Car plants fit front subframes by hand at stations where one operator must take a 55 kg part from a stand, turn it and offer it up to a body. They need a hand-guided pneumatic balancer arm on a floor column. It must carry the part upright and well out from the wrist, and let it be steered anywhere in the working area.

The stations run two shifts indoors. They have dry, oil-free air at 0.5 to 0.6 MPa through a G1/2 connection, and no electric supply. If the air fails, neither the load nor the part may fall, and a hanging part must not be releasable.

The part offers two 20.5 mm holes 110 mm apart in its front, two facing 21 mm holes in walls 754 mm apart, and a cross tube 246 mm lower. Other tools bolt on with four M8 screws on a 90 mm circle.

Dealers install and repair the machine, so wearing parts should be obtainable locally. It is a middle-priced product, 120 a year. The maker has sawing, cutting, bending, welding, machining and painting, with outside founders, moulders, grinders, platers and pneumatics suppliers.

| Need | Target |
|---|---|
| Load below wrist, tool included | 100 kg |
| Wrist's distance from column axis, at every height | 1.2 to 2.0 m |
| Vertical travel | at least 1.15 m |
| Lowest part position on a stand | 250 mm above floor |
| Turning round the column | endless |
| Turning the part | at least 270° |
| Hand force, up or down | at most 100 N |
| Full-load lifting speed | 0.5 m/s, on 1,000 normal l/min |
| Parked arm resists, at wrist | 80 N sideways |
| Stop at the operator's hands (ISO 13850) | at most 1.7 m high |
| Clear height | 3.8 m |
| Base | within 700 mm square |
| Mass without part | at most 500 kg |

**Design reasoning**

**1. What the arm has to carry**

The rating is 981 N at the wrist. I estimate 72 kg for elbow block, forearm and wrist, and 49 kg for the links. With a 1.35 m link, lifting needs 172 kg × 9.81 × 1.35 m + 0.3 kN m = 2.6 kN m. The column sees 981 N × 2.525 m plus about 1.5 kN m from the arm, so 4.0 kN m, from any direction.

**2. Keeping the part upright**

A rope balancer lets an offset part tilt. A single rigid boom would tilt the wrist by 59° over the travel. Two parallel links, 142 mm apart, keep the elbow block level. They swing 38° up and 21° down: 1,350 × (sin 38° + sin 21°) = 1,315 mm.

A horizontal forearm turns on a vertical elbow axis 200 mm beyond the links. Without it the wrist could only follow one circle at each height.

**3. Links that also resist twist**

Both links are 70 × 70 × 4 mm S355 box tube. In use the upper one bends most. Tail plates stiffen it at the pivot; where they end, 185 mm out, 2.2 kN m / 21,000 mm³ = 105 MPa. With the forearm sideways the links also twist, which favours a closed section over flat bars.

Hardened 35 mm pins are clamped in the links and turn in eight flanged UCFL207 units, which a dealer can buy anywhere. I estimate up to 10 kN on a unit in use, against a static rating of about 15 kN.

The forearm is 80 × 60 × 5 mm tube: 931 N m / 26,700 mm³ = 35 MPa from the rated load.

**4. Balancing with air**

A cylinder behind the head pulls down a 300 mm tail, about 4.5 to 1 against the load. Bore 200 and rod 40 give 30,200 mm² on the rod side. Full load needs 2.6 kN m / 0.3 m / 30,200 mm² = 0.29 MPa. A 160 mm bore would need 0.46 MPa, above the 0.40 MPa at which I want a failing supply to lock the arm.

The travel uses 293 mm of the 305 mm stroke, leaving 6 mm at each end. The cylinder's lean makes the leverage vary between 4.43 and 4.59, an error of about ±35 N at the load. A pressure error of 0.01 MPa adds 67 N. Hence a precision relay at the cylinder and low-friction seals.

Relay and blocking valve are screwed to the cylinder's port, so no hose bears the load. A pressure limiter at the relay's inlet is set to 0.40 MPa. It holds the cylinder to 30,200 mm² × 0.40 MPa = 12.1 kN, or 11.8 kN after seal friction. The blocking valve traps the air on a stop, a burst trunk or low supply.

**5. Turning freely, parking firmly**

Plain bushes on an 80 mm slew spindle would drag: 4.0 kN m / 0.157 m = 25 kN on each, and 2 × 25 kN × 0.1 × 0.04 m = 200 N m, or 80 N at the wrist. Two opposed 30216 taper bearings avoid this. The elbow uses 30211 bearings, the wrist two sealed angular-contact bearings. A rotary union makes the slew endless.

| Axis | Needed | Available at 0.5 MPa |
|---|---|---|
| Slew | 80 N × 2.525 m = 202 N m parked | 230 N m |
| Lift | 2.6 kN m | 11.8 kN × 0.3 m = 3.5 kN m, behind the limiter |
| Elbow | 80 N × 1.0 m = 80 N m parked | 180 N m |
| Wrist | parking only | 180 N m |
| Each clamp | location; pins carry the weight | 628 N |

Slew, lift and elbow share one floating caliper design, with 2,300 N on each pad. At the wrist, six friction discs fit inside the housing. Brake torques assume a friction of 0.28.

**6. Ending the travel**

Cross bars with polyurethane sleeves stop the links. With no air under a full load, the lower bar takes 2.6 kN m × cos 21° / 0.137 m = 17.7 kN. If the relay stuck open under an empty arm, the upper bar would take (12.1 kN × 0.232 m − 1.4 kN m) / 0.137 m = 10.3 kN. Without the limiter it would be (17.8 kN × 0.232 m − 1.4 kN m) / 0.137 m = 20 kN. The bars are 25 mm quenched and tempered 42CrMo4, which bears all three: 20 kN × (130 − 35) mm / 4 / 1,534 mm³ = 310 MPa, against a yield of about 750 MPa.

The handle's stop button rises to 2,125 mm at full lift. A second one therefore hangs 480 mm lower, on a steel strap from the gripper's hub.

Two buffered pegs end the forearm's fold at 130° either side. A single peg would let it fold to 160° and the wrist come in to 0.45 m at full lift, where the empty tool, which reaches 0.57 m from the wrist, could strike the head. At 130° the wrist stays 0.77 m to the side of the links. At full lift it stays 0.97 m from the column axis, which leaves 0.97 − 0.57 = 0.40 m; the front of the head reaches 0.36 m.

**7. Holding and releasing the subframe**

Two 20 mm taper-nosed pins enter the front holes and carry the weight. A pad on the cross tube keeps the part upright. Two air-driven jaws push pins outward into the facing holes. Friction alone would drop the part with the air. Without air, though, the jaws can be pushed back by hand: they need a latch that only air opens, which isn't in the model yet.

Release first bleeds the lift cylinder slowly. The jaws open only once the pressure shows that the part stands. A limit valve cuts release off 53 mm above the lower stop, so that stop cannot pass for a stand.

**8. Column and base**

The 194 × 6 mm column sees 4.0 kN m / 161,600 mm³ = 25 MPa, and about 42 MPa across its hand hole. The 620 mm base takes four M20 anchors on a 520 mm square: 4.0 kN m / 0.57 m / 2 = 3.5 kN each, or over a corner up to 4.0 kN m / 0.80 m = 5.0 kN on one.

**Making 120 a year**

- Plates: laser-cut, mostly from S235; most are welded and painted. Castings would need patterns for many different shapes.
- Links, forearm, column and posts: sawn tube, with holes cut in jigs.
- Slew and elbow housings, elbow, wrist and sector hubs, link bosses: turned S355. Bearing seats and pin bores are finished after welding, which moves them.
- Spindles: turned 42CrMo4 with ground seats.
- Cylinder caps, wrist housing, gripper hub and jaws: milled aluminium; no tooling.
- Valve box and elbow cover: folded DC01 sheet.
- Bought: bearings, seals, valves, brake and clamp cylinders, filter, reservoir, fittings and buffers.

**Air lines**

Air enters through a dump valve on the column, then passes the union, hollow spindle and filter to the valve box. A reservoir feeds pilots and brakes. A 12 mm trunk and a 6 mm brake line run inside the lower link. The trunk goes on through elbow spindle, forearm and wrist shaft, where it cannot snag. Slack in the turning body allows for the lift.

**Assembly and service**

1. Weld and paint the frames; finish their bores.
2. Build the slew unit on the bench, set its preload, and bolt it to the anchored column.
3. Fit the union through the hand hole, then the fork and its shimmed cross bars.
4. Pin on the links, then the cylinder with its valves.
5. Build and pin on the elbow block with the forearm; set it plumb with the jack screws.
6. Fit wrist, valve box and tool; pull in the hoses.
7. Test for leaks; set the limiter, the empty and loaded pressures with their guards (the model has only one so far), and the set-down threshold.

Bearing units come off outward; the one behind the lift brake's sector needs the sector off first. The slew disc comes off only with the spindle out.

**Check against the brief**

| Target | Verdict |
|---|---|
| 100 kg | met in lifting moment: 3.5 against 2.6 kN m, behind the limiter; fatigue in two shifts has to be worked out, at the tail plates' welds (55 kg × 9.81 × 1.165 m / 21,000 mm³ = 30 MPa a part) and the hand hole |
| 1.2 to 2.0 m | met: 2.24 m at the top, 2.53 m level; folds in to 1.17 m |
| Travel | met: 1,315 mm |
| Stand height | met: from 220 mm |
| Endless slew | met: no stop, and a rotary union |
| Part turning | met: 320° |
| Hand force | to be tested; leverage takes 35 N, and seal friction of about 2% another 8.7 kN × 0.02 / 4.5 = 39 N; that leaves 26 N, so the relay must hold within 0.004 MPa |
| 0.5 m/s | to be tested with the limiter in; the cylinder draws about 780 normal l/min |
| Parking | missed once the brakes' reservoir has leaked down; until then to be tested: 230 N m / 2.525 m = 91 N, but only with a friction of 0.28; the closing springs must still give the slew its 202 N m |
| Stop height | met by the lower button: 2,125 − 480 = 1,645 mm at full lift, with room for the stop's sleeve to squeeze; the handle's button serves low positions |
| Clear height | met: 3.39 m |
| Base | met: 620 mm |
| Mass | estimated at 385 kg, perhaps 440 kg; to be weighed |
| Air failure, release | missed: a pilot leak that leaves more than 0.16 MPa lets a load sink, and jaws without air can be pushed back; the rest is to be tested on the valves |
| Connections | met: G1/2 air, no electrics; four M8 on a 90 mm circle |
| Local spares | bearings and shaft seals are catalogue sizes; a source for the wrist's friction discs has to be found |
| Cost | not costed; to be done before release |

Weak spots, all still open:

- A third stop, on the column about 1.05 m up, stays low but may be out of the operator's reach. The buyer must be asked whether the two on the tool suffice.
- The brakes release once their reservoir has leaked down. Springs must close them and air open them; the spring forces have to be worked out, and calipers and wrist housing may grow.
- Without air, the jaws can be pushed back by hand. A latch that only air opens must hold them.
- There are two balance pressures, so a part of another weight needs a new setting, and so does its guard.
- A pilot leak that leaves more than 0.16 MPa is not caught. Each balance pressure needs its own guard, set just under it; how closely has to be tested.
- If the relay sticks open and drives an empty arm on to its upper stop, the two bearing units at the upper link's head pivot see about (12.1 + 10.3) kN / 2 = 11.2 kN each, against a static rating of about 15 kN. Without the limiter it would be (17.8 + 20) kN / 2 = 19 kN. What the arm's weight and a sideways forearm add has to be worked out, so the units must be checked after such a fault. The limiter may cost lifting speed.
- With the forearm folded back, the operator must keep a held part clear of the head, links and column. It can strike them, since at full lift the wrist comes in to 0.97 m and the part reaches 0.94 m from it; the operating instructions must warn of this, and head, links and column need padding, still to be designed.

The model that follows does not have the spring-closed brakes, the guard for each balance pressure and the jaws' latch yet. We cannot release the machine to you until all three are in. The relay's accuracy and the seals' friction can be settled in the trials.

design.py (build123d, millimetres) builds the pieces and their assembly, and ends with product, the parts list, where each made piece names the folder of its shop programs. Its other words: bodies: what moves as one, the first standing still; joins: how the copies of a body hold; joints: a tree, each at 0 in the pose drawn; stops: copies that meet at the end of a range; loops: pins that close a linkage; followers: pushed along until they touch; springs: their two ends; cables: drawn only; order: each copy with the way it comes from, and how far; show: about six seconds of the product at work; stands: false if it is held, hung or bolted down; mounted: what a wall, door or bench holds; yearly: how many are made in a year; spec: the ratings, loads, sizes and flows of such a product; drives: what moves each axis; tools: tool points with their payload. Part 1 of 5:

FILE: design.py
"""Column-mounted pneumatic balancing manipulator with a subframe gripper."""
import contextlib
import math

from build123d import *


# Sheet and plate as stocked
sheet, plate_5, plate_6, plate_8, plate_10, plate_13, plate_16, plate_19 = 1.52, 4.76, 6.35, 7.94, 9.53, 12.7, 15.88, 19.05

# Metric screws: coarse pitch, clearance hole, cap head (diameter, key), hexagon (across flats, head, nut), washer (bore, diameter, thickness)
pitch = {4: 0.7, 5: 0.8, 6: 1, 8: 1.25, 10: 1.5, 12: 1.75, 14: 2, 16: 2, 20: 2.5}
clear = {4: 4.5, 5: 5.5, 6: 6.6, 8: 9, 10: 11, 12: 13.5, 14: 15.5, 16: 17.5, 20: 22}
cap_head = {4: (7, 3), 5: (8.5, 4), 6: (10, 5), 8: (13, 6), 10: (16, 8), 12: (18, 10)}
hexagon = {8: (13, 5.3, 6.8), 10: (16, 6.4, 8.4), 12: (18, 7.5, 10.8), 14: (21, 8.8, 12.8),
    16: (24, 10, 14.8), 20: (30, 12.5, 18), 24: (36, 15, 21.5)}
washer_size = {12: (13, 24, 2.5), 14: (15, 28, 2.5), 20: (21, 37, 3)}  # 300 HV
sunk_head = 2.24  # ISO 10642 head, in thread diameters
slew_thread, elbow_thread, wrist_thread, eye_thread = (80, 2), (55, 2), (35, 1.5), (24, 2)  # fine threads: diameter, pitch
seat_fit, cup_fit, bush_fit, dowel_fit = 0.02, 0.04, 0.08, 0.03  # interference of the wrist's inner rings, taper cups, wrapped bushes and dowels
cone_fit = 0.02  # clearance of the taper cones, whose load turns with them
pin_fit, pilot_fit, spigot_fit = 0.04, 0.05, 0.2  # clearance of pins, pilots and the column's spigot
tube_fit = 0.6  # clearance round a painted tube, which a set screw takes up
shield_thickness = 0.3  # grease shields on the open taper bearings
rubber_fit = 0.03  # stretch or squeeze of grips, sleeves and plugs
g18, g14, g38, g12, g34 = (9.73, 0.907), (13.16, 1.337), (16.66, 1.337), (20.96, 1.814), (26.44, 1.814)  # ISO 228 pipe threads: diameter, pitch

# Column
base_side, anchor_pitch, drain_d = 620, 520, 160
column_d, column_wall, column_length = 194, 6, 1250
gusset_reach, gusset_height, gusset_top, gusset_toe, gusset_snipe = 190, 260, 35, 25, 12
gusset_eye, gusset_eye_d = (60, 85), 25  # for a sling's hook
flange_d, flange_circle, flange_bolts = 276, 238, 8
spigot_d, spigot_depth = 158, 6
inlet_height, inlet_thread, inlet_boss_d, inlet_boss_length, inlet_boss_out = 1030, (24, 1.5), 40, 24, 14
hand_hole, hand_hole_height = 101.5, 1150  # for a 4 inch hole saw
union_flats, union_d, union_length, union_play = 36, 44, 56, 4

# Slew unit
slew_housing_d, slew_housing_length = 170, 290
slew_housing_bore, slew_mouth_d, slew_key_z = 130, 142, 48
slew_bearing = dict(bore=80, od=140, t=28.25, b=26, cw=22, roller=14.1, n=21, angle=15.996, lean=14.195, apex=-202.961, s=224.28)  # 30216
slew_seat_low, slew_seat_high, slew_seat_length = 88, 245, 26  # shoulders above the housing's foot
slew_seal, slew_nut = (100, 140, 13), (80, 105, 15)  # bore, outside, width
slew_flange_d, slew_flange, slew_circle, slew_screws = 150, 18, 124, 8
slew_pilot_d, slew_pilot, air_way = 50, 8, 15.5
slew_disc_r, slew_disc_bore, slew_disc_circle, slew_disc_screws = 200, 110, 155, 8

# Stop pegs of elbow and wrist: a polyurethane sleeve over a collar and its M12 screw
peg_holes, peg_hole, peg_stem, peg_height, peg_flange = 12, 12.2, 18, 12, 3
buffer_d, buffer_length = 38, 20
slew_peg_r, elbow_peg_r, wrist_peg_r = 154, 92, 75
elbow_peg_turn = 30  # degrees: a peg this far either side ends the forearm's fold at 130

# Caliper: x runs outward from the disc's rim, z from the disc's face toward the cylinder
pad_d, pad_height, pad_wear, pad_x, pad_gap = 40, 8, 3, -22, 0.8
pad_shim = 2  # laminated, and peeled to set a pad's gap
back_start, back_end, back_narrow, back_wide = -44, 124, 60, 108
brake_x, hinge_x, jaw_front, jaw_width, ear_gap, ear_r = 20, 104, 50, 36, 37, 16
brake_cylinder = dict(bore_d=100, side=113.5, length=72, pitch=89, screw=8, rod=25, stand=10, thread=12, deep=20, stroke=5, port_z=10.5)  # ISO 21287
rod_flats, rod_flat_length = 22, 9.5
cylinder_spacer = (8.4, 16, 15)  # the cylinder stands on four, so that a spanner reaches the flats of its rod
ear_hole, hinge_d = 10.1, 10  # for the hinge screw
pull_d, pull_head, pull_length, hinge_length = 16, 24, 70, 50  # the two shoulder screws
ball_seat, ball_washer = (19, 44, 7), (17, 30, 10.4)  # DIN 6319 G and C: bore, outside, height from the jaw
spring_d, spring_wire, spring_coils, spring_free, spring_seat = 34, 3.5, 4, 47, 2
slide_d, slide_length, slide_span, slide_play, slide_bush, horn_width = 12, 40, 148, 0.5, (12, 14, 15), 28  # the caliper floats on two screws
lifter_d, lifter_wire, lifter_coils, lifter_free = 16.5, 1.6, 6, 41  # the springs on those screws
back_z = pad_gap + pad_height + pad_shim
brake_rise = back_z + plate_16
jaw_top = pad_gap - plate_6 - pad_height - pad_shim  # shut, when the jaw lies parallel to the disc
jaw_z, hinge_z = jaw_top - plate_16, jaw_top - plate_16 / 2
brake_cylinder_z = brake_rise + cylinder_spacer[2]
pull_z = brake_cylinder_z - brake_cylinder["stand"] - brake_cylinder["stroke"]
pull_travel = jaw_z - ball_washer[2] - pull_z + pull_length
jaw_slope = pull_travel / (hinge_x - brake_x + pull_head / 2)
jaw_open = math.degrees(math.atan(jaw_slope))
spring_length = back_z - jaw_top + 2 * spring_seat + jaw_slope * (hinge_x - brake_x - spring_d / 2)
lifter_length = slide_length - plate_16

# Turning body and fork
body_d, body_wall, body_length = 219, 6, 528
top_length, top_width, top_hole = 290, 280, 190
fork_bolt_pitch, fork_bolt_row, fork_dowel_x = 80, 118, 128
fork_gap, fork_front, fork_back, fork_top = 130, 125, 90, 190  # from the upper pivot
fork_hole, fork_dowel_holes = (220, 110), (10.03, 10.5)  # one dowel locates the fork, the other only clocks it
lug_r, lug_drop, lug_leg, lug_bush = 28, 62, 42, (25, 28, 20)
lug_slope = 2  # degrees: the lug's top falls toward the tube, so that the cylinder's foot can swing over it
body_ring_bore, body_hand_turn, body_hand_z = 144, 125, 1690
saddle_face, saddle_width, saddle_pitch = 125, 180, 150
hose_hole, far_hole_z = 50, 2090
supply_z, supply_turn, spare_turn = 1755, 233, 275
bar_d, sleeve_d, stop_reach = 25, 44, 137
bar_shim = (13, 24, 1.5)  # a pack of rings at each end of a cross bar, made up between 0 and 3 to suit the welded gap
bar_length = fork_gap - 2 * bar_shim[2]
tie_x, tie_heights = 63, (132, -238)  # from the upper pivot
jig_x, jig_heights, cheek_plug = -40, (123, -222), (-96, -55)  # holes for the welding jig, and a plugged hose way

# Parallelogram
pivot_x, pivot_z, link_gap, link_length, tail_length = 25, 2510, 142, 1350, 300
droop, lift_up, lift_down = 6, 38, 21  # degrees from level; on the squeezed lower stop the part stays 130 above the floor
link_side, link_wall, link_end, forearm_wall = 70, 4, 40, 5
link_hose_x, link_hose_d = 72, 40
plug_x, plug_d = 150, 25
tail_r, tail_root, tail_lap = 28, 80, 185
boss_d, boss_length, pin_d, cheek_hole = 55, 124, 35, 50
unit_length, unit_width, unit_pitch, unit_hole, unit_flange, unit_hub = 161, 90, 130, 16, 15, 34  # UCFL207
dowel_sleeve = (14.3, unit_hole - pilot_fit, 25)  # round one bolt of a unit
jack_width, jack_height, jack_thickness, jack_rise, jack_gap = 24, 20, 12, 8, 6  # the screws that plumb the elbow
ring_d, ring_start, ring_length = 46, 1.5, 42.9
end_washer, pin_short = 8, 1.5
pivot_shim = (35.2, 45, 1.5)  # a pack of rings, made up between 0 and 3 to suit the fork's width
key_size, key_seat, key_way = (50, 10, 8), 5, 3.3  # DIN 6885
sector_r, sector_from, sector_to, sector_root, lift_brake_turn = 225, -18, 55, 40, 27
sector_y, sector_seat_d, sector_hub_d, sector_hub_length, sector_set_z = 160, 56, 62, 73, 58
cheek_y = fork_gap / 2 + plate_13
spacer_length = cheek_y + ring_start - boss_length / 2 - pivot_shim[2]
ring_y = cheek_y + ring_start + ring_length
pin_y = ring_y - pin_short
post_d, post_length = 24, sector_y - brake_rise - cheek_y

# Limit valve under the lower link: z runs from its shoulder toward the link. It trips 53 above the lower stop, measured at the tool
limit_reach, limit_y, limit_lug_width = 96, 24, 24
limit_body, limit_thread, limit_nose, limit_nut = (30, 16, 36), (12, 1), 16, 6
limit_travel, limit_pressed = 12, 6  # it trips after 2 of its travel
limit_drop = link_side / 2 + limit_nose + limit_travel - limit_pressed

# Balancing cylinder: z runs from the foot pin along the rod
foot_x, foot_z, foot_rise, foot_ear_r, foot_ear_base, foot_gap = 275, 1756, 32, 26, 150, 21
cylinder_bore, barrel_d, barrel_length, cap_side, tie_pitch = 200, 210, 347, 220, 175
bottom_cap_height, top_cap_height = 21, 28
barrel_seat, cap_spigot, nut_pocket_d, port_y, silencer_room = 5, 12, 56, 70, 46
rod_d, rod_length, rod_thread, rod_reach = 40, 354, 54, 466
piston_height, piston_web, piston_seat = 30, 16, 25
piston_seal, piston_band = (185, 16, 9.2), (197, 4, 8)  # grooves: diameter, start, width
cap_ring, rod_ring = (195, 3, 4.15), (22, 2, 2.65)  # O-rings: bore, cord, groove width
gland_d, gland_height, gland_circle = 80, 26, 66
gland_seat, gland_bush, rod_seal, wiper = 18, (40, 44, 20), (40, 50, 7), (40, 50, 4)
eye_pin_d, eye_ball, eye_shank, clip_groove = 25, 31, 94, (23.9, 1.3)
eye_spacer_d, eye_play = 32, 0.6
bottom_cap_z = foot_rise + plate_19
barrel_z = bottom_cap_z + bottom_cap_height - barrel_seat
top_cap_z = barrel_z + barrel_length
gland_z = top_cap_z + top_cap_height - gland_seat
tie_length, tie_thread = 430, 30
foot_span, tail_span = (gap + 2 * plate_13 + 2 * eye_play for gap in (foot_gap, link_side))  # between the circlips

# Elbow block: z runs from the underside of its floor
elbow_reach, elbow_rise, elbow_front, elbow_height, elbow_step = 200, 203, 82, 220, 110
floor_back, floor_width = 130, slide_span + horn_width
elbow_tie_x, elbow_tie_heights = 92, (35, 114, 193)
elbow_housing_d, elbow_housing_length, elbow_housing_bore, elbow_spigot = 130, 160, 90, 118
elbow_bearing = dict(bore=55, od=100, t=22.75, b=21, cw=18, roller=10.6, n=20, angle=14.931,
    lean=13.149, apex=-154.252, s=170.338)  # 30211
elbow_seat_low, elbow_seat_high, elbow_seal, elbow_nut, elbow_way = 35, 135, (70, 100, 10), (55, 75, 13), 24
cover_bend, cover_skirt, cover_screw_x, cover_screw_z, cover_hole = 2, 16, (-50, 85), 110, (46, 107, 12)
elbow_disc_r = 160
elbow_stop_length, elbow_stop_width, elbow_stop_height, elbow_stop_r = 44, 25, 20, 88

# Forearm and wrist
forearm_length, forearm_width, forearm_height, forearm_drop = 1000, 60, 80, 93
elbow_hub_d, elbow_hub_length, elbow_hub_flat, elbow_circle, elbow_flange = 120, 144, 51, 98, 13
hub_bore, hub_tube_bore, hub_seat, hub_pilot, hub_way, forearm_seat = 76, 72, 12, 10, 44, 94
wrist_hub_d, wrist_hub_below, wrist_hub_above, wrist_hub_flat = 104, 48, 54, 42
wrist_floor, wrist_pilot_d, wrist_circle, wrist_way = 14, 30, 50, 18
neck_d, neck_length = 76, 22
wrist_shaft_d, wrist_bearing_z, wrist_bearing, wrist_nut, wrist_key_hole = 48, 86, (35, 72, 17), (35, 52, 9), 7
housing_side, housing_back, housing_height, housing_drop, wrist_cap_height = 104, 92, 82, 24, 26
wrist_stop_inner, wrist_stop_outer, wrist_stop_drop, wrist_stop_root, tool_turn = 43, 86, 21, 44, 20
housing_top = housing_drop + wrist_cap_height
housing_end = housing_top + housing_height
wrist_seat = housing_end - wrist_bearing_z
tool_flange_d, tool_flange_height, tool_boss_d, tool_boss, tool_circle, tool_socket = 112, 14, 74, 36, 90, 15

# Wrist brake: friction discs on the shaft's square, steel plates keyed in the housing, and a ring piston in the cap
disc_count, disc_d, disc_thickness, square_flats, square_play = 6, 76, 2.5, 38, 0.2
pack_d, pack_depth, pack_bore, floor_bore, pack_gap = 78, 27, 50, 52, 1
lobe_count, lobe_circle, lobe_d, lobe_play, top_lobe_depth = 6, 84, 12, 0.3, 5.5
wrist_bore, wrist_bore_depth, stem_bore, piston_play, wear_room = 94, 16, 60, 0.1, 3
wrist_ring, stem_ring, ring_groove = (90, 2), (56, 2), (1.75, 2.65)  # O-rings: bore, cord; their grooves: depth from the bore, width
wrist_ring_z, stem_ring_z, piston_stop_d, piston_stop = 6, 21, 68, 2  # above the cap's underside
return_d, return_wire, return_coils, return_free, return_circle, return_seat = 6.5, 1, 10, 25.5, 87, 22  # under the top plate's lobes
cap_screw_pitch, cap_screw_seat, cap_dowel_pitch, cap_dowel_holes = 84, (11, 6.5), 76, (5.98, 6.03)
wrist_port_x, wrist_port_z, wrist_port_way = 20, 12.5, (6, 54)
pack_height = disc_count * (disc_thickness + sheet) + sheet
nose_z = pack_height + pack_gap - pack_depth
top_plate_z = nose_z - sheet
return_length = return_seat + top_plate_z
square_top = housing_top - 2

# Posts and handle: z runs up from the wrist hub, so they lie at negative z
upper_post_d, upper_post_wall, lower_post_d, lower_post_wall = 60, 5.5, 48, 5
post_hose_z, post_hose_d, post_bolt_pitch, post_overlap = -290, 32, 36, 100
handle_z, handle_y, handle_left, handle_width, handle_height, handle_d, handle_wall, handle_bend = -467, -115, -105, 605, 580, 28, 2.5, 56
block_width, block_back, block_height, handle_screw_pitch = 80, 40, 70, 50
grip_d, grip_length = 35, 80
button_length, button_depth, button_height, button_pitch, button_thread = 115, 44, 64, 72, (16, 1)
button_drops = (372, 268, 388)  # below the handle's top bar: left, right upper, right lower
block_front = handle_y + handle_d / 2 + plate_10
upper_post_top = -(housing_end + tool_boss - tool_socket)
upper_post_length = upper_post_top - handle_z + block_height / 2
lower_post_top = handle_z - block_height / 2 + post_overlap

# Gripper: its origin lies between the clamp cylinders
gripper_x, gripper_z = -35, -844
hub_length, hub_front, hub_back, hub_height = 170, 38, 74, 150
hub_bolt_heights, hub_set_z, hub_pin_pitch = (15, 60), 38, 110
guide_d, guide_y, guide_pitch, guide_length, guide_bush = 25, 52, 76, 740, (25, 28, 40)
clamp_flange_length, clamp_flange_width, clamp_flange_pitch = 108, 60, 84
clamp_body, clamp_side, clamp_cap, clamp_pitch, clamp_collar, clamp_stand, clamp_stroke, clamp_out = 155, 54, 33, 38, 35, 30, 50, 45  # ISO 15552, bore 40
jaw_thickness, jaw_web, jaw_socket, jaw_half, jaw_reach, jaw_nose, jaw_pad_pitch, jaw_pad_d = 40, 8, 30, 58, 108, 24, 80, 30
locator_d, locator_length, locator_shank, locator_fit, locator_seat, locator_collar = 20, 34, 16, 0.04, 20, (28, 6)
locator_tip_d, locator_taper = 12, 14  # a plain pin, which draws straight out of the part
sensor_at, sensor_thread, sensor_length = (-28, -12), (16, 1), 46  # x and z on the hub's back
sensor_head, sensor_travel, sensor_pressed, plunger_d = 3, 8, 5, 8  # it trips after 2 of its travel
jaw_sensor_y, jaw_sensor_travel, jaw_sensor_boss = 136, 12, 14  # the same valve with a longer plunger, pressed by the part once its jaw is shut
rest_x, rest_y, rest_z, rest_foot, rest_nose, rest_screws = 20, 220, -246, 30, 32, (-20, 12)
low_stop_x, low_stop_z, strap_width, strap_top, strap_screws = -59, -475, 40, 70, (20, 55)  # this stop button rises to 1645, within the 1700 of ISO 13850
jaw_x = hub_length / 2 + plate_10 + clamp_body + clamp_stand + clamp_out + washer_size[12][2]
lower_post_length = lower_post_top - gripper_z
part_y, part_depth = 160, 55

# Valve box: z runs out of its back, y up
box_z, box_width, box_height, box_depth, box_lip, box_bend = 1950, 220, 300, 113, 20, 1.5
box_screw_pitch, box_hole_y, lid_screw_y = 260, 88, 110
panel_width, panel_height, valve_height, collar = 200, 280, 36, 8
filter_x, filter_z, filter_screws, filter_screw_rise, filter_y, filter_length = -190, 1830, (-30, 0), 36, 40, 120
tank_turn, tank_z, tank_d, tank_length, tank_feet = 75, 1850, 110, 300, 180
gauge_rise, gauge_hole, feed_hole, feed_rise = 72, 41, 40, 24

# Valves on the cylinder's port
banjo_d, banjo_height, banjo_rise, banjo_reach = 44, 46, 24, 50
relay_side, relay_length, relay_case_d, relay_case = 64, 56, 80, 22
guard_side, guard_length = 30, 36
limiter_side, limiter_length = 40, 50

# Heights above the floor
flange_z = plate_19 + column_length
slew_foot_z = flange_z + plate_19
slew_housing_z = slew_foot_z - spigot_depth
slew_disc_z = slew_housing_z + slew_housing_length
body_foot_z = slew_disc_z + plate_6 + brake_rise
body_z = body_foot_z + plate_19
fork_base_z = body_z + body_length + plate_16
cheek_z = fork_base_z + plate_16

# Bearing seats and threads along the two spindles, from the flanges' mounting faces
slew_shoulder = body_foot_z - slew_housing_z - slew_seat_high - slew_bearing["t"]
slew_nut_z = body_foot_z - slew_housing_z - slew_seat_low + slew_bearing["t"]
slew_spindle_end = slew_nut_z + slew_nut[2] + 3
elbow_shoulder = brake_rise + elbow_seat_low - elbow_bearing["t"]
elbow_nut_z = brake_rise + elbow_seat_high + elbow_bearing["t"]
elbow_spindle_end = elbow_nut_z + elbow_nut[2] + 3
wrist_nut_z = wrist_bearing_z + 2 * wrist_bearing[2]
wrist_shaft_end = wrist_nut_z + wrist_nut[2] + 3

UP, DOWN = (Align.CENTER, Align.CENTER, Align.MIN), (Align.CENTER, Align.CENTER, Align.MAX)
X, Y, Z = Vector(1, 0, 0), Vector(0, 1, 0), Vector(0, 0, 1)
flip, to_front, to_back, to_right, to_left = Rot(180, 0, 0), Rot(90, 0, 0), Rot(-90, 0, 0), Rot(0, 90, 0), Rot(0, -90, 0)


def polar(r, angle):
    return r * math.cos(math.radians(angle)), r * math.sin(math.radians(angle))


def circle_of(d, count, start=0):
    return [polar(d / 2, start + 360 * k / count) for k in range(count)]


def square_of(side):
    return [(x * side / 2, y * side / 2) for x in (-1, 1) for y in (-1, 1)]


def pair(span):
    return -span / 2, span / 2


def aim(at, way, across=None):
    return Plane(origin=at, z_dir=way, x_dir=across).location


def beside_link(angle, reach, offset):
    """A point at reach along a link that is raised by angle, and offset above its middle line."""
    (ahead, up), (back, over) = polar(reach, angle), polar(offset, 90 - angle)
    return back - ahead, up + over


# Hole patterns that two pieces share
flange_holes = circle_of(flange_circle, flange_bolts, 22.5)
slew_holes = circle_of(slew_circle, slew_screws, 22.5)
slew_disc_holes = circle_of(slew_disc_circle, slew_disc_screws)
elbow_holes = circle_of(elbow_circle, 6, 30)
wrist_holes = circle_of(wrist_circle, 6)
tool_holes = circle_of(tool_circle, 4, 45)
wrist_cap_holes = square_of(cap_screw_pitch)
wrist_cap_dowels = [(x, wrist_peg_r) for x in pair(cap_dowel_pitch)]
return_holes = circle_of(return_circle, lobe_count)
gland_holes = circle_of(gland_circle, 4, 45)
fork_holes = [(fork_bolt_pitch * (k - 1.5), y) for y in pair(2 * fork_bolt_row) for k in range(4)]
fork_dowels = [(x, 0) for x in pair(2 * fork_dowel_x)]
slide_holes = [(brake_x, y) for y in pair(slide_span)]
stop_offset = (link_side + sleeve_d) / 2
upper_stop = beside_link(lift_up, stop_reach, stop_offset)
lower_stop = (beside_link(-lift_down, stop_reach, -stop_offset)[0], beside_link(-lift_down, stop_reach, -stop_offset)[1] - link_gap)
fork_bars = [upper_stop, lower_stop, *[(tie_x, z) for z in tie_heights]]
box_holes = [(x, y) for x in pair(saddle_pitch) for y in pair(box_screw_pitch)]
lid_holes = [(x, y) for x in pair(box_width - box_lip) for y in pair(2 * lid_screw_y)]


def port(x, y, tube, z=valve_height, way=Z):
    return aim((x, y, z), way), tube


# Valves as sold: size, the two fixing holes, and each push-in port with its tube
manifold = dict(size=(124, 40), fix=(28, 14), ports=dict(
    supply=port(-62, -9, 12, feed_rise, -X), reservoir=port(-62, 9, 12, feed_rise, -X),
    relay=port(42, 0, 12), guard=port(-21, 0, 4), tool=port(-7, 0, 4)))
tank_manifold = dict(size=(68, 24), fix=(29, 0), ports=dict(brakes=port(-19, 0, 6), tank=port(-5, 0, 6), empty=port(8, 0, 4), loaded=port(19, 0, 4)))
supply_guard = dict(size=(44, 64), fix=(16, -14), ports=dict(signal=port(0, -22, 4),
    stop_in=port(-6, 22, 4), stop_out=port(-6, 4, 4), brake_in=port(6, 22, 4), brake_out=port(6, -5, 4)))
regulator = dict(size=(60, 34), fix=(24, 12), ports=dict(inlet=port(-21, 0, 4), outlet=port(21, 0, 4)))
selector = dict(size=(40, 62), fix=(15, 26), ports=dict(empty=port(-7, -14, 4), loaded=port(7, -14, 4), outlet=port(0, 2, 4),
    empty_pilot=port(-7, 18, 4), load_pilot=port(7, 18, 4)))
set_down = dict(size=(44, 76), fix=(16, 14), ports=dict(cylinder=port(0, 31, 4), release=port(-8, -31, 4), down=port(8, -31, 4)))
brake_valve = dict(size=(44, 52), fix=(-17, -4), ports=dict(inlet=port(7, -17, 6), pilot=port(-7, -17, 4), wrist=port(-4, 0, 4),
    slew=port(-14, 16, 6), lift=port(0, 16, 6), elbow=port(14, 16, 6)))
trunk_socket = dict(size=(50, 76), fix=(-20, -16), ports=dict(trunk=port(0, 26, 12),
    empty=port(-18, -3, 4), load=port(-6, -3, 4), down=port(6, -3, 4), release=port(18, -3, 4),
    supply=port(-18, -29, 4), stop=port(-6, -29, 4), brake=port(6, -29, 4), wrist=port(18, -29, 4)))
logic = dict(size=(90, 100), fix=(35, 0), ports=dict(
    trunk=port(18, 50, 12, 20, Y), wrist=port(35, 50, 6, 20, Y), clamps=port(0, -50, 12, 20, -Y),
    stop=port(-30, 50, 4, 20, Y), enable=port(-18, 50, 4, 20, Y), low_stop=port(-30, -50, 4, 20, -Y),
    brakes_on=port(-30, 36, 4), brakes_off=port(-30, 24, 4), grip=port(-18, 36, 4), release=port(-18, 24, 4)))
clamp_valve = dict(size=(76, 36), fix=(22, 0), ports=dict(
    trunk=port(10, 18, 12, 18, Y), sensor=port(-38, 10, 4, 18, -X), left_jaw=port(-38, -2, 4, 18, -X), right_jaw=port(38, -2, 4, 18, X),
    left_rear=port(-27, -18, 6, 18, -Y), left_front=port(-9, -18, 6, 18, -Y),
    right_front=port(9, -18, 6, 18, -Y), right_rear=port(27, -18, 6, 18, -Y)))
panel_layout = dict(manifold=(manifold, Pos(0, -108)), empty=(regulator, Pos(-55, -62)),
    loaded=(regulator, Pos(55, -62) * Rot(0, 0, 180)), selector=(selector, Pos(0, -55)),
    set_down=(set_down, Pos(55, 25)), brakes=(brake_valve, Pos(-2, 12)), trunk=(trunk_socket, Pos(-62, 81)),
    stored=(tank_manifold, Pos(58, -29)), supply=(supply_guard, Pos(-62, 0)))


def fixings(valve):
    x, y = valve["fix"]
    return [Pos(x, y), Pos(-x, -y)]


panel_fixings = [place * hole for valve, place in panel_layout.values() for hole in fixings(valve)]


def profile(*corners):
    """Half a section for revolve. A corner is (diameter, z), or (diameter, z, chamfer)."""
    with BuildSketch(Plane.XZ) as half:
        Polygon(*[(d / 2, z) for d, z, *_ in corners], align=None)
        for d, z, *edge in corners:
            if edge:
                chamfer(half.vertices().sort_by_distance((d / 2, z, 0))[0], edge[0])
    return half.sketch


def outline(*corners):
    """A plate's outline. A corner is (x, y), or (x, y, radius)."""
    with BuildSketch() as shape:
        with BuildLine():
            Polyline(*[corner[:2] for corner in corners], close=True)
        make_face()
        for x, y, *radius in corners:
            if radius:
                fillet(shape.vertices().sort_by_distance((x, y, 0))[0], radius[0])
    return shape.sketch


def bore(d, depth):
    """Sinks a plain hole at the current locations."""
    Cylinder(d / 2, depth, align=DOWN, mode=Mode.SUBTRACT)


def tapped(d, depth):
    """A blind thread at the current locations, drilled three pitches deeper."""
    bore(d, depth)
    bore(core(d), depth + 3 * pitch[d])


def core(d):
    """The stock drill for a coarse thread."""
    return {8: 6.8, 12: 10.2}.get(d, d - pitch[d])


def countersunk(d, depth):
    """A clearance hole and the seat of an ISO 10642 head at the current locations."""
    bore(clear[d], depth)
    Cone(clear[d] / 2, sunk_head * d / 2, (sunk_head * d - clear[d]) / 2, align=DOWN, mode=Mode.SUBTRACT)


def lead_in(d, size=1):
    """Chamfers the mouth of a bore at the current locations."""
    Cone(d / 2, d / 2 + size, size, align=DOWN, mode=Mode.SUBTRACT)


def box_section(width, height, wall):
    with BuildSketch(Plane.YZ) as section:
        RectangleRounded(width, height, 1.5 * wall)
        RectangleRounded(width - 2 * wall, height - 2 * wall, 0.5 * wall, mode=Mode.SUBTRACT)
    return section.sketch


def ring(bore_d, outside, length):
    with BuildPart() as part:
        Cylinder(outside / 2, length, align=UP)
        Hole(bore_d / 2)
    return part.part


# ---- Column ----

def make_base_plate():
    with BuildPart() as plate:
        with BuildSketch():
            RectangleRounded(base_side, base_side, 20)
            with Locations(*square_of(anchor_pitch)):
                Circle(clear[20] / 2, mode=Mode.SUBTRACT)
            Circle(drain_d / 2, mode=Mode.SUBTRACT)  # drains the column
        extrude(amount=plate_19)
    return plate.part


def make_gusset():
    with BuildPart() as gusset:
        extrude(outline((gusset_snipe, 0), (gusset_reach, 0), (gusset_reach, gusset_toe, 10),
            (gusset_top, gusset_height, 10), (0, gusset_height), (0, gusset_snipe)), plate_8)
        with Locations(gusset_eye):
            Hole(gusset_eye_d / 2)
    return gusset.part


def make_column():
    with BuildPart() as column:
        Cylinder(column_d / 2, column_length, align=UP)
        Hole(column_d / 2 - column_wall)
        with Locations(aim((0, column_d / 2, inlet_height), Y)):
            bore(inlet_boss_d, 2 * column_wall)
        with Locations(aim((0, column_d / 2, hand_hole_height), Y)):
            bore(hand_hole, column_d / 4)  # a hand reaches the rotary union and its hose here
    return column.part


def make_inlet_boss():
    return ring(inlet_thread[0], inlet_boss_d, inlet_boss_length)  # M24 x 1.5 for the air inlet


def make_column_flange():
    with BuildPart() as flange:
        with BuildSketch():
            Circle(flange_d / 2)
            RectangleRounded(union_d + 16, union_flats + union_play, 4, mode=Mode.SUBTRACT)  # keeps the rotary union from turning and lets it float
        extrude(amount=plate_19)
        with Locations((0, 0, plate_19)):
            bore(spigot_d, spigot_depth + 1)
            lead_in(spigot_d)
        with Locations(*flange_holes):
            Hole(clear[12] / 2)
    return flange.part


# ---- Slew unit ----

def make_slew_foot():
    with BuildPart() as foot:
        Cylinder(flange_d / 2, plate_19, align=UP)
        Hole(spigot_d / 2 + 0.15)
        with Locations(*flange_holes):
            Hole(clear[12] / 2)
    return foot.part


def make_slew_housing():
    seat, top, step = slew_bearing["od"] - cup_fit, slew_housing_length, spigot_depth + plate_19
    with BuildPart() as housing:
        revolve(profile(
            (slew_mouth_d, 0, 1), (spigot_d - spigot_fit, 0, 1), (spigot_d - spigot_fit, step), (slew_housing_d, step), (slew_housing_d, top, 1),
            (seat, top, 1), (seat, slew_seat_high), (slew_housing_bore, slew_seat_high), (slew_housing_bore, slew_seat_low),
            (seat, slew_seat_low), (seat, slew_seat_low - slew_seat_length), (slew_mouth_d, slew_seat_low - slew_seat_length - 2)), Axis.Z)
        with Locations(*[(x, y, top) for x, y in slew_disc_holes]):
            tapped(6, 14)
        with Locations(aim((0, slew_housing_d / 2, slew_key_z), Y)):
            bore(plug_d, slew_housing_d / 4)  # a key reaches the nut's lock screw here
    return housing.part


def make_slew_spindle():
    d, seat, seal, end = slew_bearing["bore"], slew_bearing["bore"] - cone_fit, slew_seal[0], -slew_spindle_end
    upper, lower, thread = -slew_shoulder - 30, -slew_nut_z + 30, -slew_nut_z + 2
    with BuildPart() as spindle:
        revolve(profile(
            (air_way, slew_pilot), (slew_pilot_d - pilot_fit, slew_pilot, 1), (slew_pilot_d - pilot_fit, 0),
            (slew_flange_d, 0, 1), (slew_flange_d, -slew_flange, 1),
            (seal, -slew_flange), (seal, -slew_shoulder, 2), (seat, -slew_shoulder),
            (seat, upper), (d - 1, upper - 2), (d - 1, lower + 2), (seat, lower),
            (seat, thread), (d - 3, thread), (d - 3, thread - 5), (d, thread - 5), (d, end, 1.5), (air_way, end)), Axis.Z)  # M80 x 2 at the end
        with Locations(Pos(0, 0, slew_pilot), Pos(0, 0, end) * flip):
            bore(g38[0], 12)  # G3/8
        with Locations(*slew_holes):
            Hole(6)  # M12
    return spindle.part


def brake_disc(radius, centre, peg_r):
    with BuildSketch() as disc:
        Circle(radius)
        Circle(centre / 2, mode=Mode.SUBTRACT)
        with PolarLocations(peg_r, peg_holes):
            Circle(peg_hole / 2, mode=Mode.SUBTRACT)  # for M12 stop pegs
    return disc.sketch


def make_slew_disc():
    with BuildPart() as disc:
        extrude(brake_disc(slew_disc_r, slew_disc_bore, slew_peg_r), plate_6)
        with Locations(*[(x, y, plate_6) for x, y in slew_disc_holes]):
            countersunk(6, plate_6)
    return disc.part


def make_peg_collar():
    flange = buffer_d - 4
    with BuildPart() as part:
        revolve(profile((peg_hole, 0), (flange, 0, 0.5), (flange, peg_flange, 0.5), (peg_stem, peg_flange),
            (peg_stem, peg_height, 0.5), (peg_hole, peg_height)), Axis.Z)
    return part.part


def make_peg_sleeve():
    return ring(peg_stem * (1 - rubber_fit), buffer_d, buffer_length)


# ---- Caliper, the same on slew, lift and elbow ----

def horns(root, spread=0):
    """The fork that carries a caliper's slide screws; it begins root inside the disc's rim, where it is wider by spread on its +y side."""
    inner, outer, tip, r = (slide_span - horn_width) / 2, (slide_span + horn_width) / 2, brake_x + horn_width / 2, horn_width / 2 - 2
    side = [(tip, outer, r), (tip, inner, r), (back_start, inner, 6)]
    return outline((-root, -outer), *[(x, -y, r) for x, y, r in side], *side[::-1], (-root, outer + spread))


def make_brake_back():
    narrow, wide, wing, reach = back_narrow / 2, back_wide / 2, (slide_span + horn_width) / 2, horn_width / 2
    side = [(back_start, narrow, 8), (brake_x - wide, wide, 6), (brake_x - reach - 6, wide), (brake_x - reach, wing, 12),
        (brake_x + reach, wing, 12), (brake_x + reach + 6, wide), (brake_x + wide, wide, 6), (hinge_x - ear_r - 2, narrow), (back_end, narrow, 8)]
    with BuildPart() as back:
        extrude(outline(*[(x, -y, *r) for x, y, *r in side], *side[::-1]), plate_16)
        with Locations(slide_holes[0]):
            Hole((slide_d + slide_play) / 2)  # this screw only clocks the caliper; the one in the bush takes the braking force
        with Locations(Pos(*slide_holes[1]) * flip):
            bore(slide_bush[1], plate_16)
            lead_in(slide_bush[1], 0.5)
        with Locations((brake_x, 0)):
            Hole(brake_cylinder["rod"] / 2 + 0.5)
            with Locations(*square_of(brake_cylinder["pitch"])):
                Hole(4)  # M8
        with Locations((pad_x, 0)):
            Hole(2.5)  # M5
        with Locations(Pos(brake_x, 0) * flip):
            bore(spring_d + 1, spring_seat)
    return back.part


def make_brake_ear():
    with BuildPart() as ear:
        with BuildSketch():
            Rectangle(2 * ear_r, back_z - hinge_z, align=(Align.CENTER, Align.MIN))
            Circle(ear_r)
            Circle(ear_hole / 2, mode=Mode.SUBTRACT)
        extrude(amount=plate_6)
    return ear.part


def make_brake_jaw():
    front, tail = jaw_front / 2, jaw_width / 2
    side = [(pad_x - pad_d / 2 - 1, front, pad_d / 2), (brake_x + front, front), (hinge_x - 2 * ear_r, tail), (hinge_x + 13, tail)]
    with BuildPart() as jaw:
        extrude(outline(*[(x, -y, *r) for x, y, *r in side], *side[::-1]), plate_16)
        with Locations((pad_x, 0)):
            Hole(2.5)  # M5
        with Locations((brake_x, 0, plate_16)):
            bore(clear[pull_d], plate_16)
            bore(spring_d + 1, spring_seat)
        with Locations(aim((hinge_x, 0, plate_16 / 2), Y)):
            Hole(hinge_d / 2)
    return jaw.part


def make_brake_spring():
    return ring(spring_d - 2 * spring_wire, spring_d, spring_length)


def make_slide_spring():
    return ring(lifter_d - 2 * lifter_wire, lifter_d, lifter_length)


# ---- Turning body and fork ----

def make_body_foot():
    with BuildPart() as foot:
        with BuildSketch():
            Circle(flange_d / 2)
            with Locations((slew_disc_r, 0)):
                add(horns(slew_disc_r - slew_circle / 2))
        extrude(amount=plate_19)
        Hole(slew_pilot_d / 2)
        with Locations(flip):
            lead_in(slew_pilot_d)
        with Locations(*slew_holes):
            Hole(clear[12] / 2)
        with Locations(*[(slew_disc_r + x, y) for x, y in slide_holes]):
            Hole(5)  # M10
    return foot.part


body_holes = [(180, box_z + box_hole_y, hose_hole), (tank_turn, far_hole_z, hose_hole),
    (supply_turn, supply_z, plug_d), (spare_turn, supply_z, plug_d),  # hose ways
    (body_hand_turn, body_hand_z, hand_hole)]  # a key reaches the spindle's screws here


def make_body_tube():
    with BuildPart() as tube:
        Cylinder(body_d / 2, body_length, align=UP)
        Hole(body_d / 2 - body_wall)
        for turn, z, d in body_holes:
            with Locations(Rot(0, 0, turn) * Pos(body_d / 2, 0, z - body_z) * to_right):
                bore(d, body_d / 4)
    return tube.part


def make_body_ring():
    return ring(body_ring_bore, body_d - 2 * body_wall - 0.4, plate_13)  # backs the tube's wall behind the top of the lug


def fork_flange(bolt_d, dowel_holes):
    with BuildSketch() as flange:
        RectangleRounded(top_length, top_width, 15)
        with Locations(*fork_holes):
            Circle(bolt_d / 2, mode=Mode.SUBTRACT)
        for at, d in zip(fork_dowels, dowel_holes):
            with Locations(at):
                Circle(d / 2, mode=Mode.SUBTRACT)
    return flange.sketch


def make_body_top():
    with BuildPart() as top:
        extrude(fork_flange(12, [10 - dowel_fit] * 2), plate_16)  # M12
        Hole(top_hole / 2)
    return top.part


def make_fork_base():
    with BuildPart() as base:
        extrude(fork_flange(clear[12], fork_dowel_holes), plate_16)
        with BuildSketch():
            RectangleRounded(*fork_hole, 25)
        extrude(amount=plate_16, mode=Mode.SUBTRACT)
    return base.part


def make_cylinder_lug():
    """Its leg is welded down the tube and on to the body's foot."""
    root, foot = body_d / 2 - foot_x, body_z - foot_z
    crest = polar(lug_r, 90 + lug_slope)
    top = crest[1] + (root - crest[0]) * math.tan(math.radians(lug_slope))
    with BuildPart() as lug:
        with BuildSketch():
            add(outline((root, top), (root, foot), (root + lug_leg, foot), (root + lug_leg + 5, -lug_drop, 12), polar(lug_r, -75), crest))
            Circle(lug_r)
            Circle(lug_bush[1] / 2, mode=Mode.SUBTRACT)
        extrude(amount=plate_19)
        with Locations((0, 0, plate_19)):
            lead_in(lug_bush[1], 0.5)
    return lug.part


def make_saddle():
    half = saddle_width / 2
    with BuildPart() as saddle:
        extrude(outline((70, -half), (saddle_face, -half, 4), (saddle_face, half, 4), (70, half)), plate_13)
        Hole(body_d / 2 + 0.02)
        with Locations(*[aim((saddle_face, y, plate_13 / 2), X) for y in pair(saddle_pitch)]):
            tapped(6, 16)
    return saddle.part


def cheek(*more):
    """A cheek of the fork, drawn about the upper pivot; more adds shapes to its outline."""
    foot = cheek_z - pivot_z
    with BuildPart() as plate:
        with BuildSketch():
            add([outline((-fork_front, foot), (fork_back, foot), (fork_back, fork_top, 15), (-fork_front, fork_top, 15)), *more])
        extrude(amount=plate_13)
        with Locations((0, 0), (0, -link_gap)):
            Hole(cheek_hole / 2)
            with GridLocations(unit_pitch, 0, 2, 1):
                Hole(unit_hole / 2)
        with Locations(*fork_bars, *[(jig_x, z) for z in jig_heights]):
            Hole(clear[12] / 2)
    return plate.part


def make_fork_cheek():
    with BuildPart() as plate:
        add(cheek())
        with Locations(cheek_plug):
            Hole(plug_d / 2)
    return plate.part


def make_brake_cheek():
    return cheek(Rot(0, 0, 180 - lift_brake_turn) * Pos(sector_r, 0) * horns(sector_r - 60, spread=40))


def make_limit_lug():
    with BuildPart() as lug:
        with BuildSketch():
            Rectangle(limit_lug_width, fork_gap / 2 - limit_y, align=(Align.CENTER, Align.MIN))
            Circle(limit_lug_width / 2)
            Circle(limit_thread[0] / 2 + 0.25, mode=Mode.SUBTRACT)
        extrude(amount=plate_8)
    return lug.part


def make_cross_bar():
    with BuildPart() as bar:
        Cylinder(bar_d / 2, bar_length, align=UP)
        chamfer(bar.edges().filter_by(GeomType.CIRCLE), 0.5)
        with Locations(Pos(0, 0, bar_length), flip):
            tapped(12, 22)
    return bar.part


def make_stop_sleeve():
    return ring(bar_d * (1 - rubber_fit), sleeve_d, bar_length - 1)


def make_brake_post():
    with BuildPart() as post:
        revolve(profile((0, 0), (post_d, 0, 0.5), (post_d, post_length, 0.5), (0, post_length)), Axis.Z)
        with Locations((0, 0, post_length)):
            tapped(10, 20)
    return post.part


def make_sector_hub():
    shoulder = sector_y + plate_6 - ring_y
    with BuildPart() as hub:
        revolve(profile((pin_d, 0, 1), (sector_seat_d, 0, 1), (sector_seat_d, shoulder), (sector_hub_d, shoulder),
            (sector_hub_d, sector_hub_length, 1), (pin_d, sector_hub_length, 1)), Axis.Z)
        Box(pin_d / 2 + key_way, key_size[1], sector_hub_length, align=(Align.MIN, Align.CENTER, Align.MIN), mode=Mode.SUBTRACT)
        with Locations(aim((sector_hub_d / 2, 0, sector_set_z), X)):
            bore(8, sector_hub_d / 2)  # M8 set screw on the key
    return hub.part


def make_brake_sector():
    with BuildPart() as sector:
        with BuildSketch():
            with BuildLine():
                first, last = 180 - sector_to, 180 - sector_from
                rim = CenterArc((0, 0), sector_r, first, last - first)
                hub = CenterArc((0, 0), sector_root, last + 80, 200 - last + first)
                Line(rim @ 1, hub @ 0)
                Line(hub @ 1, rim @ 0)
            make_face()
        extrude(amount=plate_6)
        Hole(sector_seat_d / 2 + 0.1)
    return sector.part


# ---- Links ----

def link():
    """The tube of a link, from its pivot at the head along -x."""
    with BuildPart() as tube:
        extrude(box_section(link_side, link_side, link_wall).moved(Pos(link_end, 0, 0)), link_length + 2 * link_end, dir=-X)
        with Locations(to_front, Pos(-link_length, 0, 0) * to_front):
            Hole(boss_d / 2)
    return tube.part


def make_upper_link():
    return link()


link_hose_holes = [aim((-link_hose_x, 0, -link_side / 2), -Z), aim((link_hose_x - link_length, 0, link_side / 2), Z)]


def make_lower_link():
    with BuildPart() as tube:
        add(link())
        with Locations(*link_hose_holes):
            bore(link_hose_d, 2 * link_wall)
        with Locations(*[aim((x, -link_side / 2, 0), -Y) for x in (-plug_x, plug_x - link_length)]):
            bore(plug_d, 2 * link_wall)
    return tube.part


def make_tail_plate():
    half = tail_root / 2
    with BuildPart() as plate:
        with BuildSketch():
            add(outline((-tail_lap, -half / 2, 10), (-tail_lap / 2, -half), (link_end, -half), (tail_length, -tail_r),
                (tail_length, tail_r), (link_end, half), (-tail_lap / 2, half), (-tail_lap, half / 2, 10)))
            with Locations((tail_length, 0)):
                Circle(tail_r)
                Circle(eye_pin_d / 2, mode=Mode.SUBTRACT)
            Circle(boss_d / 2 + 0.1, mode=Mode.SUBTRACT)
        extrude(amount=plate_13)
    return plate.part


def make_link_boss():
    end = boss_length / 2
    with BuildPart() as boss:
        revolve(profile((pin_d, -end, 1), (boss_d - 0.04, -end, 0.5), (boss_d - 0.04, end, 0.5), (pin_d, end, 1)), Axis.Z)
    return boss.part


def make_keyed_boss():
    with BuildPart() as boss:
        add(make_link_boss())
        Box(pin_d / 2 + key_way, key_size[1], boss_length, align=(Align.MIN, Align.CENTER, Align.CENTER), mode=Mode.SUBTRACT)
    return boss.part


def pivot_pin(top):
    with BuildPart() as pin:
        revolve(profile((0, -pin_y), (pin_d - pin_fit, -pin_y, 1), (pin_d - pin_fit, top, 1), (0, top)), Axis.Z)
        with Locations(Pos(0, 0, top), Pos(0, 0, -pin_y) * flip):
            tapped(10, 24)
    return pin.part


def make_pivot_pin():
    return pivot_pin(pin_y)


sector_end = ring_y + sector_hub_length
key_places = (0, sector_end - pin_short - key_size[0] / 2 - 4)  # along the brake pin: in the link's boss, and in the sector's hub


def make_brake_pin():
    with BuildPart() as pin:
        add(pivot_pin(sector_end - pin_short))
        with BuildSketch(Plane.YZ.offset(pin_d / 2 - key_seat)):
            with Locations(*[(0, z) for z in key_places]):
                SlotOverall(key_size[0], key_size[1], rotation=90)
        extrude(amount=key_seat, mode=Mode.SUBTRACT)
    return pin.part


def make_pivot_spacer():
    with BuildPart() as spacer:
        revolve(profile((pin_d + 0.3, 0, 0.5), (ring_d, 0, 0.5), (ring_d, spacer_length, 0.5), (pin_d + 0.3, spacer_length, 0.5)), Axis.Z)
    return spacer.part


def make_end_washer():
    sink = (sunk_head * 10 - clear[10]) / 2
    with BuildPart() as washer:
        revolve(profile((clear[10], 0), (ring_d, 0, 0.5), (ring_d, end_washer, 1),
            (sunk_head * 10, end_washer), (clear[10], end_washer - sink)), Axis.Z)
    return washer.part


# ---- Balancing cylinder ----

def cap_square(hole=clear[16]):
    with BuildSketch() as square:
        RectangleRounded(cap_side, cap_side, 18)
        with Locations(*square_of(tie_pitch)):
            Circle(hole / 2, mode=Mode.SUBTRACT)
    return square.sketch


def make_foot_plate():
    with BuildPart() as plate:
        extrude(cap_square(16), plate_19)  # M16 for the tie rods
        with Locations((0, port_y)):
            Hole(silencer_room / 2)
    return plate.part


def make_foot_ear():
    x, y = polar(foot_ear_r, -45)
    with BuildPart() as ear:
        with BuildSketch():
            Polygon((-foot_ear_base / 2, foot_rise), (-foot_ear_base / 2, foot_rise - 6), (-x, y), (x, y),
                (foot_ear_base / 2, foot_rise - 6), (foot_ear_base / 2, foot_rise), align=None)
            Circle(foot_ear_r)
            Circle(eye_pin_d / 2, mode=Mode.SUBTRACT)
        extrude(amount=plate_13)
    return ear.part


def make_bottom_cap():
    with BuildPart() as cap:
        extrude(cap_square(), bottom_cap_height)
        with Locations((0, 0, bottom_cap_height)):
            bore(barrel_d + 0.3, barrel_seat)
            lead_in(barrel_d + 0.3, 0.5)
        Hole(nut_pocket_d / 2)  # room for the piston's nut
        with Locations((0, port_y)):
            Hole(g34[0] / 2)  # G3/4
    return cap.part


cap_ring_z = -8  # lower flank of the O-ring's groove


def make_top_cap():
    spigot, (groove, _, width) = cylinder_bore - 0.1, cap_ring
    with BuildPart() as cap:
        extrude(cap_square(), top_cap_height)
        revolve(profile((0, 0), (spigot, 0), (spigot, cap_ring_z + width), (groove, cap_ring_z + width),
            (groove, cap_ring_z), (spigot, cap_ring_z), (spigot, -cap_spigot, 1), (0, -cap_spigot)), Axis.Z)
        Hole(rod_d / 2 + 1)
        with Locations((0, 0, top_cap_height)):
            bore(gland_d, gland_seat)
            lead_in(gland_d, 0.5)
        with Locations((0, 0, top_cap_height - gland_seat)):
            bore(rod_seal[1], rod_seal[2] + 0.2)
            lead_in(rod_seal[1])
            with Locations(*gland_holes):
                tapped(6, 12)
        with Locations((0, port_y)):
            Hole(g34[0] / 2)  # G3/4
    return cap.part


def make_barrel():
    with BuildPart() as barrel:
        revolve(profile((cylinder_bore, 0, 1.5), (barrel_d, 0, 0.5), (barrel_d, barrel_length, 0.5), (cylinder_bore, barrel_length, 1.5)), Axis.Z)
    return barrel.part


def make_piston():
    d, recess = cylinder_bore - 1, piston_height - piston_web
    grooves = [corner for floor, z, width in (piston_band, piston_seal) for corner in ((d, z), (floor, z), (floor, z + width), (d, z + width))]
    with BuildPart() as piston:
        revolve(profile((nut_pocket_d, 0, 1), (d, 0, 1), *grooves, (d, piston_height, 1),
            (piston_seat + 0.03, piston_height, 1), (piston_seat + 0.03, recess), (nut_pocket_d, recess)), Axis.Z)
    return piston.part


rod_stub, rod_relief = 46, 4


def make_piston_rod():
    groove, _, width = rod_ring
    d, seat_end, top = rod_d - pilot_fit, 1 - piston_web, rod_length + rod_thread  # the chrome takes 0.03 of the clearance
    with BuildPart() as rod:
        revolve(profile(
            (0, -rod_stub), (20, -rod_stub, 2), (20, seat_end - rod_relief), (16.5, seat_end - rod_relief),
            (16.5, seat_end), (piston_seat, seat_end, 1),  # M20 for the piston's nut
            (piston_seat, -6 - width), (groove, -6 - width), (groove, -6), (piston_seat, -6), (piston_seat, 0), (d, 0, 0.5),
            (d, rod_length - 4), (rod_d - 3, rod_length), (21, rod_length), (21, rod_length + 5),
            (24, rod_length + 5), (24, top, 1.5), (0, top)), Axis.Z)  # M24 x 2 for the rod end
    return rod.part


def make_gland():
    lip = gland_height - wiper[2] - gland_bush[2]
    with BuildPart() as gland:
        revolve(profile(
            (rod_d + 0.4, 0), (gland_d - pilot_fit, 0, 0.5), (gland_d - pilot_fit, gland_height, 2),
            (wiper[1], gland_height, 0.5), (wiper[1], gland_height - wiper[2]),
            (gland_bush[1], gland_height - wiper[2], 0.5), (gland_bush[1], lip), (rod_d + 0.4, lip)), Axis.Z)
        with Locations(*gland_holes):
            Hole(clear[6] / 2)
    return gland.part


def make_tie_rod():
    with BuildPart() as rod:
        Cylinder(8, tie_length, align=UP)  # M16 at both ends
        chamfer(rod.edges().filter_by(GeomType.CIRCLE), 1.5)
    return rod.part


def eye_pin(span):
    groove, width = clip_groove
    half = [(eye_pin_d - pin_fit, span / 2 + 0.1), (groove, span / 2 + 0.1), (groove, span / 2 + 0.1 + width),
        (eye_pin_d - pin_fit, span / 2 + 0.1 + width), (eye_pin_d - pin_fit, span / 2 + 5, 1), (0, span / 2 + 5)]
    with BuildPart() as pin:
        revolve(profile(*[(d, -z, *edge) for d, z, *edge in half[::-1]], *half), Axis.Z)
    return pin.part


def make_foot_pin():
    return eye_pin(foot_span)


def make_tail_pin():
    return eye_pin(tail_span)


eye_spacer_length = (link_side - eye_ball - eye_play) / 2


def make_eye_spacer():
    with BuildPart() as spacer:
        revolve(profile((eye_pin_d + 0.3, 0, 0.5), (eye_spacer_d, 0, 0.5),
            (eye_spacer_d, eye_spacer_length, 0.5), (eye_pin_d + 0.3, eye_spacer_length, 0.5)), Axis.Z)
    return spacer.part

# ---- Elbow block ----

def make_elbow_floor():
    half, caliper_side = floor_width / 2, Rot(0, 0, 180) * Pos(elbow_disc_r, 0)
    with BuildPart() as floor:
        with BuildSketch():
            add([outline((0, -half), (floor_back, -half, 6), (floor_back, half, 6), (0, half)), caliper_side * horns(elbow_disc_r)])
        extrude(amount=plate_13)
        Hole(elbow_spigot / 2 + 0.2)
        with Locations(*[caliper_side * Pos(x, y) for x, y in slide_holes]):
            Hole(5)  # M10
    return floor.part


def make_elbow_stop():
    with BuildPart() as block:
        Box(elbow_stop_length, elbow_stop_width, elbow_stop_height)
    return block.part


def make_jack_block():
    with BuildPart() as block:
        Box(jack_thickness, jack_width, jack_height)
        with Locations(aim((0, 0, jack_rise - jack_height / 2), X)):
            Hole(5)  # M10
    return block.part


def make_elbow_cheek():
    back, lobe, low = elbow_reach + unit_length / 2 + 1, elbow_rise + unit_width / 2 + 4, elbow_rise - link_gap
    with BuildPart() as plate:
        extrude(outline((-elbow_front, plate_13), (elbow_reach + 15, plate_13, 40),
            (back, low - 14, 16), (back, elbow_rise + 14, 16), (elbow_reach, lobe, 40),
                        (elbow_step + 12, elbow_height), (-elbow_front, elbow_height, 5)), plate_13)
        with Locations((elbow_reach, elbow_rise), (elbow_reach, low)):
            Hole(cheek_hole / 2)
            with GridLocations(unit_pitch, 0, 2, 1):
                Hole(unit_hole / 2)
        with Locations(*[(elbow_tie_x, z) for z in elbow_tie_heights]):
            Hole(clear[12] / 2)
        with Locations(*[aim((x, elbow_height, plate_13 / 2), Y) for x in cover_screw_x], aim((-elbow_front, cover_screw_z, plate_13 / 2), -X)):
            tapped(5, 10)
    return plate.part


def make_elbow_housing():
    seat, top = elbow_bearing["od"] - cup_fit, elbow_housing_length
    with BuildPart() as housing:
        revolve(profile(
            (seat, 0, 1), (elbow_spigot, 0, 1), (elbow_spigot, plate_13), (elbow_housing_d, plate_13), (elbow_housing_d, top, 1), (seat, top, 1),
            (seat, elbow_seat_high), (elbow_housing_bore, elbow_seat_high), (elbow_housing_bore, elbow_seat_low), (seat, elbow_seat_low)), Axis.Z)
    return housing.part


def make_elbow_cover():
    front, top = -elbow_front - sheet, elbow_height + sheet
    with BuildPart() as cover:
        extrude(Plane.XZ * outline((front, cover_skirt), (-elbow_front, cover_skirt), (-elbow_front, elbow_height, cover_bend),
            (elbow_step, elbow_height), (elbow_step, top), (front, top, cover_bend + sheet)), cheek_y, both=True)
        for y in pair(fork_gap + plate_13):
            with Locations(*[(x, y, top) for x in cover_screw_x], aim((front, y, cover_screw_z), -X)):
                bore(clear[5], sheet)
        with Locations(aim((front, *cover_hole[:2]), -X)):
            bore(cover_hole[2], sheet)  # for the brake's hose
    return cover.part


def make_elbow_spindle():
    d, seat, seal, end = elbow_bearing["bore"], elbow_bearing["bore"] - cone_fit, elbow_seal[0], elbow_spindle_end
    lower, upper, thread, pilot = elbow_shoulder + 25, elbow_nut_z - 25, elbow_nut_z - 2, -plate_6 - hub_pilot
    with BuildPart() as spindle:
        revolve(profile(
            (elbow_way, pilot, 2), (hub_bore - pilot_fit, pilot, 1), (hub_bore - pilot_fit, 0),
            (elbow_hub_d, 0, 1), (elbow_hub_d, elbow_flange, 1), (seal, elbow_flange),
            (seal, elbow_shoulder, 2), (seat, elbow_shoulder), (seat, lower), (d - 1, lower + 2), (d - 1, upper - 2), (seat, upper),
            (seat, thread), (d - 3, thread), (d - 3, thread + 5), (d, thread + 5), (d, end, 1.5), (elbow_way, end, 2)), Axis.Z)  # M55 x 2 at the end
        with Locations(*elbow_holes):
            Hole(clear[10] / 2)
    return spindle.part


def make_elbow_disc():
    with BuildPart() as disc:
        extrude(brake_disc(elbow_disc_r, hub_bore + 0.2, elbow_peg_r), plate_6)
        with Locations(*elbow_holes):
            Hole(clear[10] / 2)
    return disc.part


# ---- Forearm and wrist ----

def make_elbow_hub():
    with BuildPart() as hub:
        revolve(profile(
            (hub_bore, 0, 1), (elbow_hub_d, 0, 1), (elbow_hub_d, -elbow_hub_length, 2), (hub_bore, -elbow_hub_length, 1),
            (hub_bore, hub_seat - elbow_hub_length), (hub_tube_bore, hub_seat - elbow_hub_length),
            (hub_tube_bore, -hub_seat), (hub_bore, -hub_seat)), Axis.Z)
        with Locations(aim((-elbow_hub_flat, 0, -forearm_drop), -X, Z)):
            Box(forearm_seat, elbow_hub_d, 20, align=UP, mode=Mode.SUBTRACT)  # seat of the forearm
            bore(hub_way, elbow_hub_flat)
        with Locations(*elbow_holes):
            tapped(10, 21)
    return hub.part
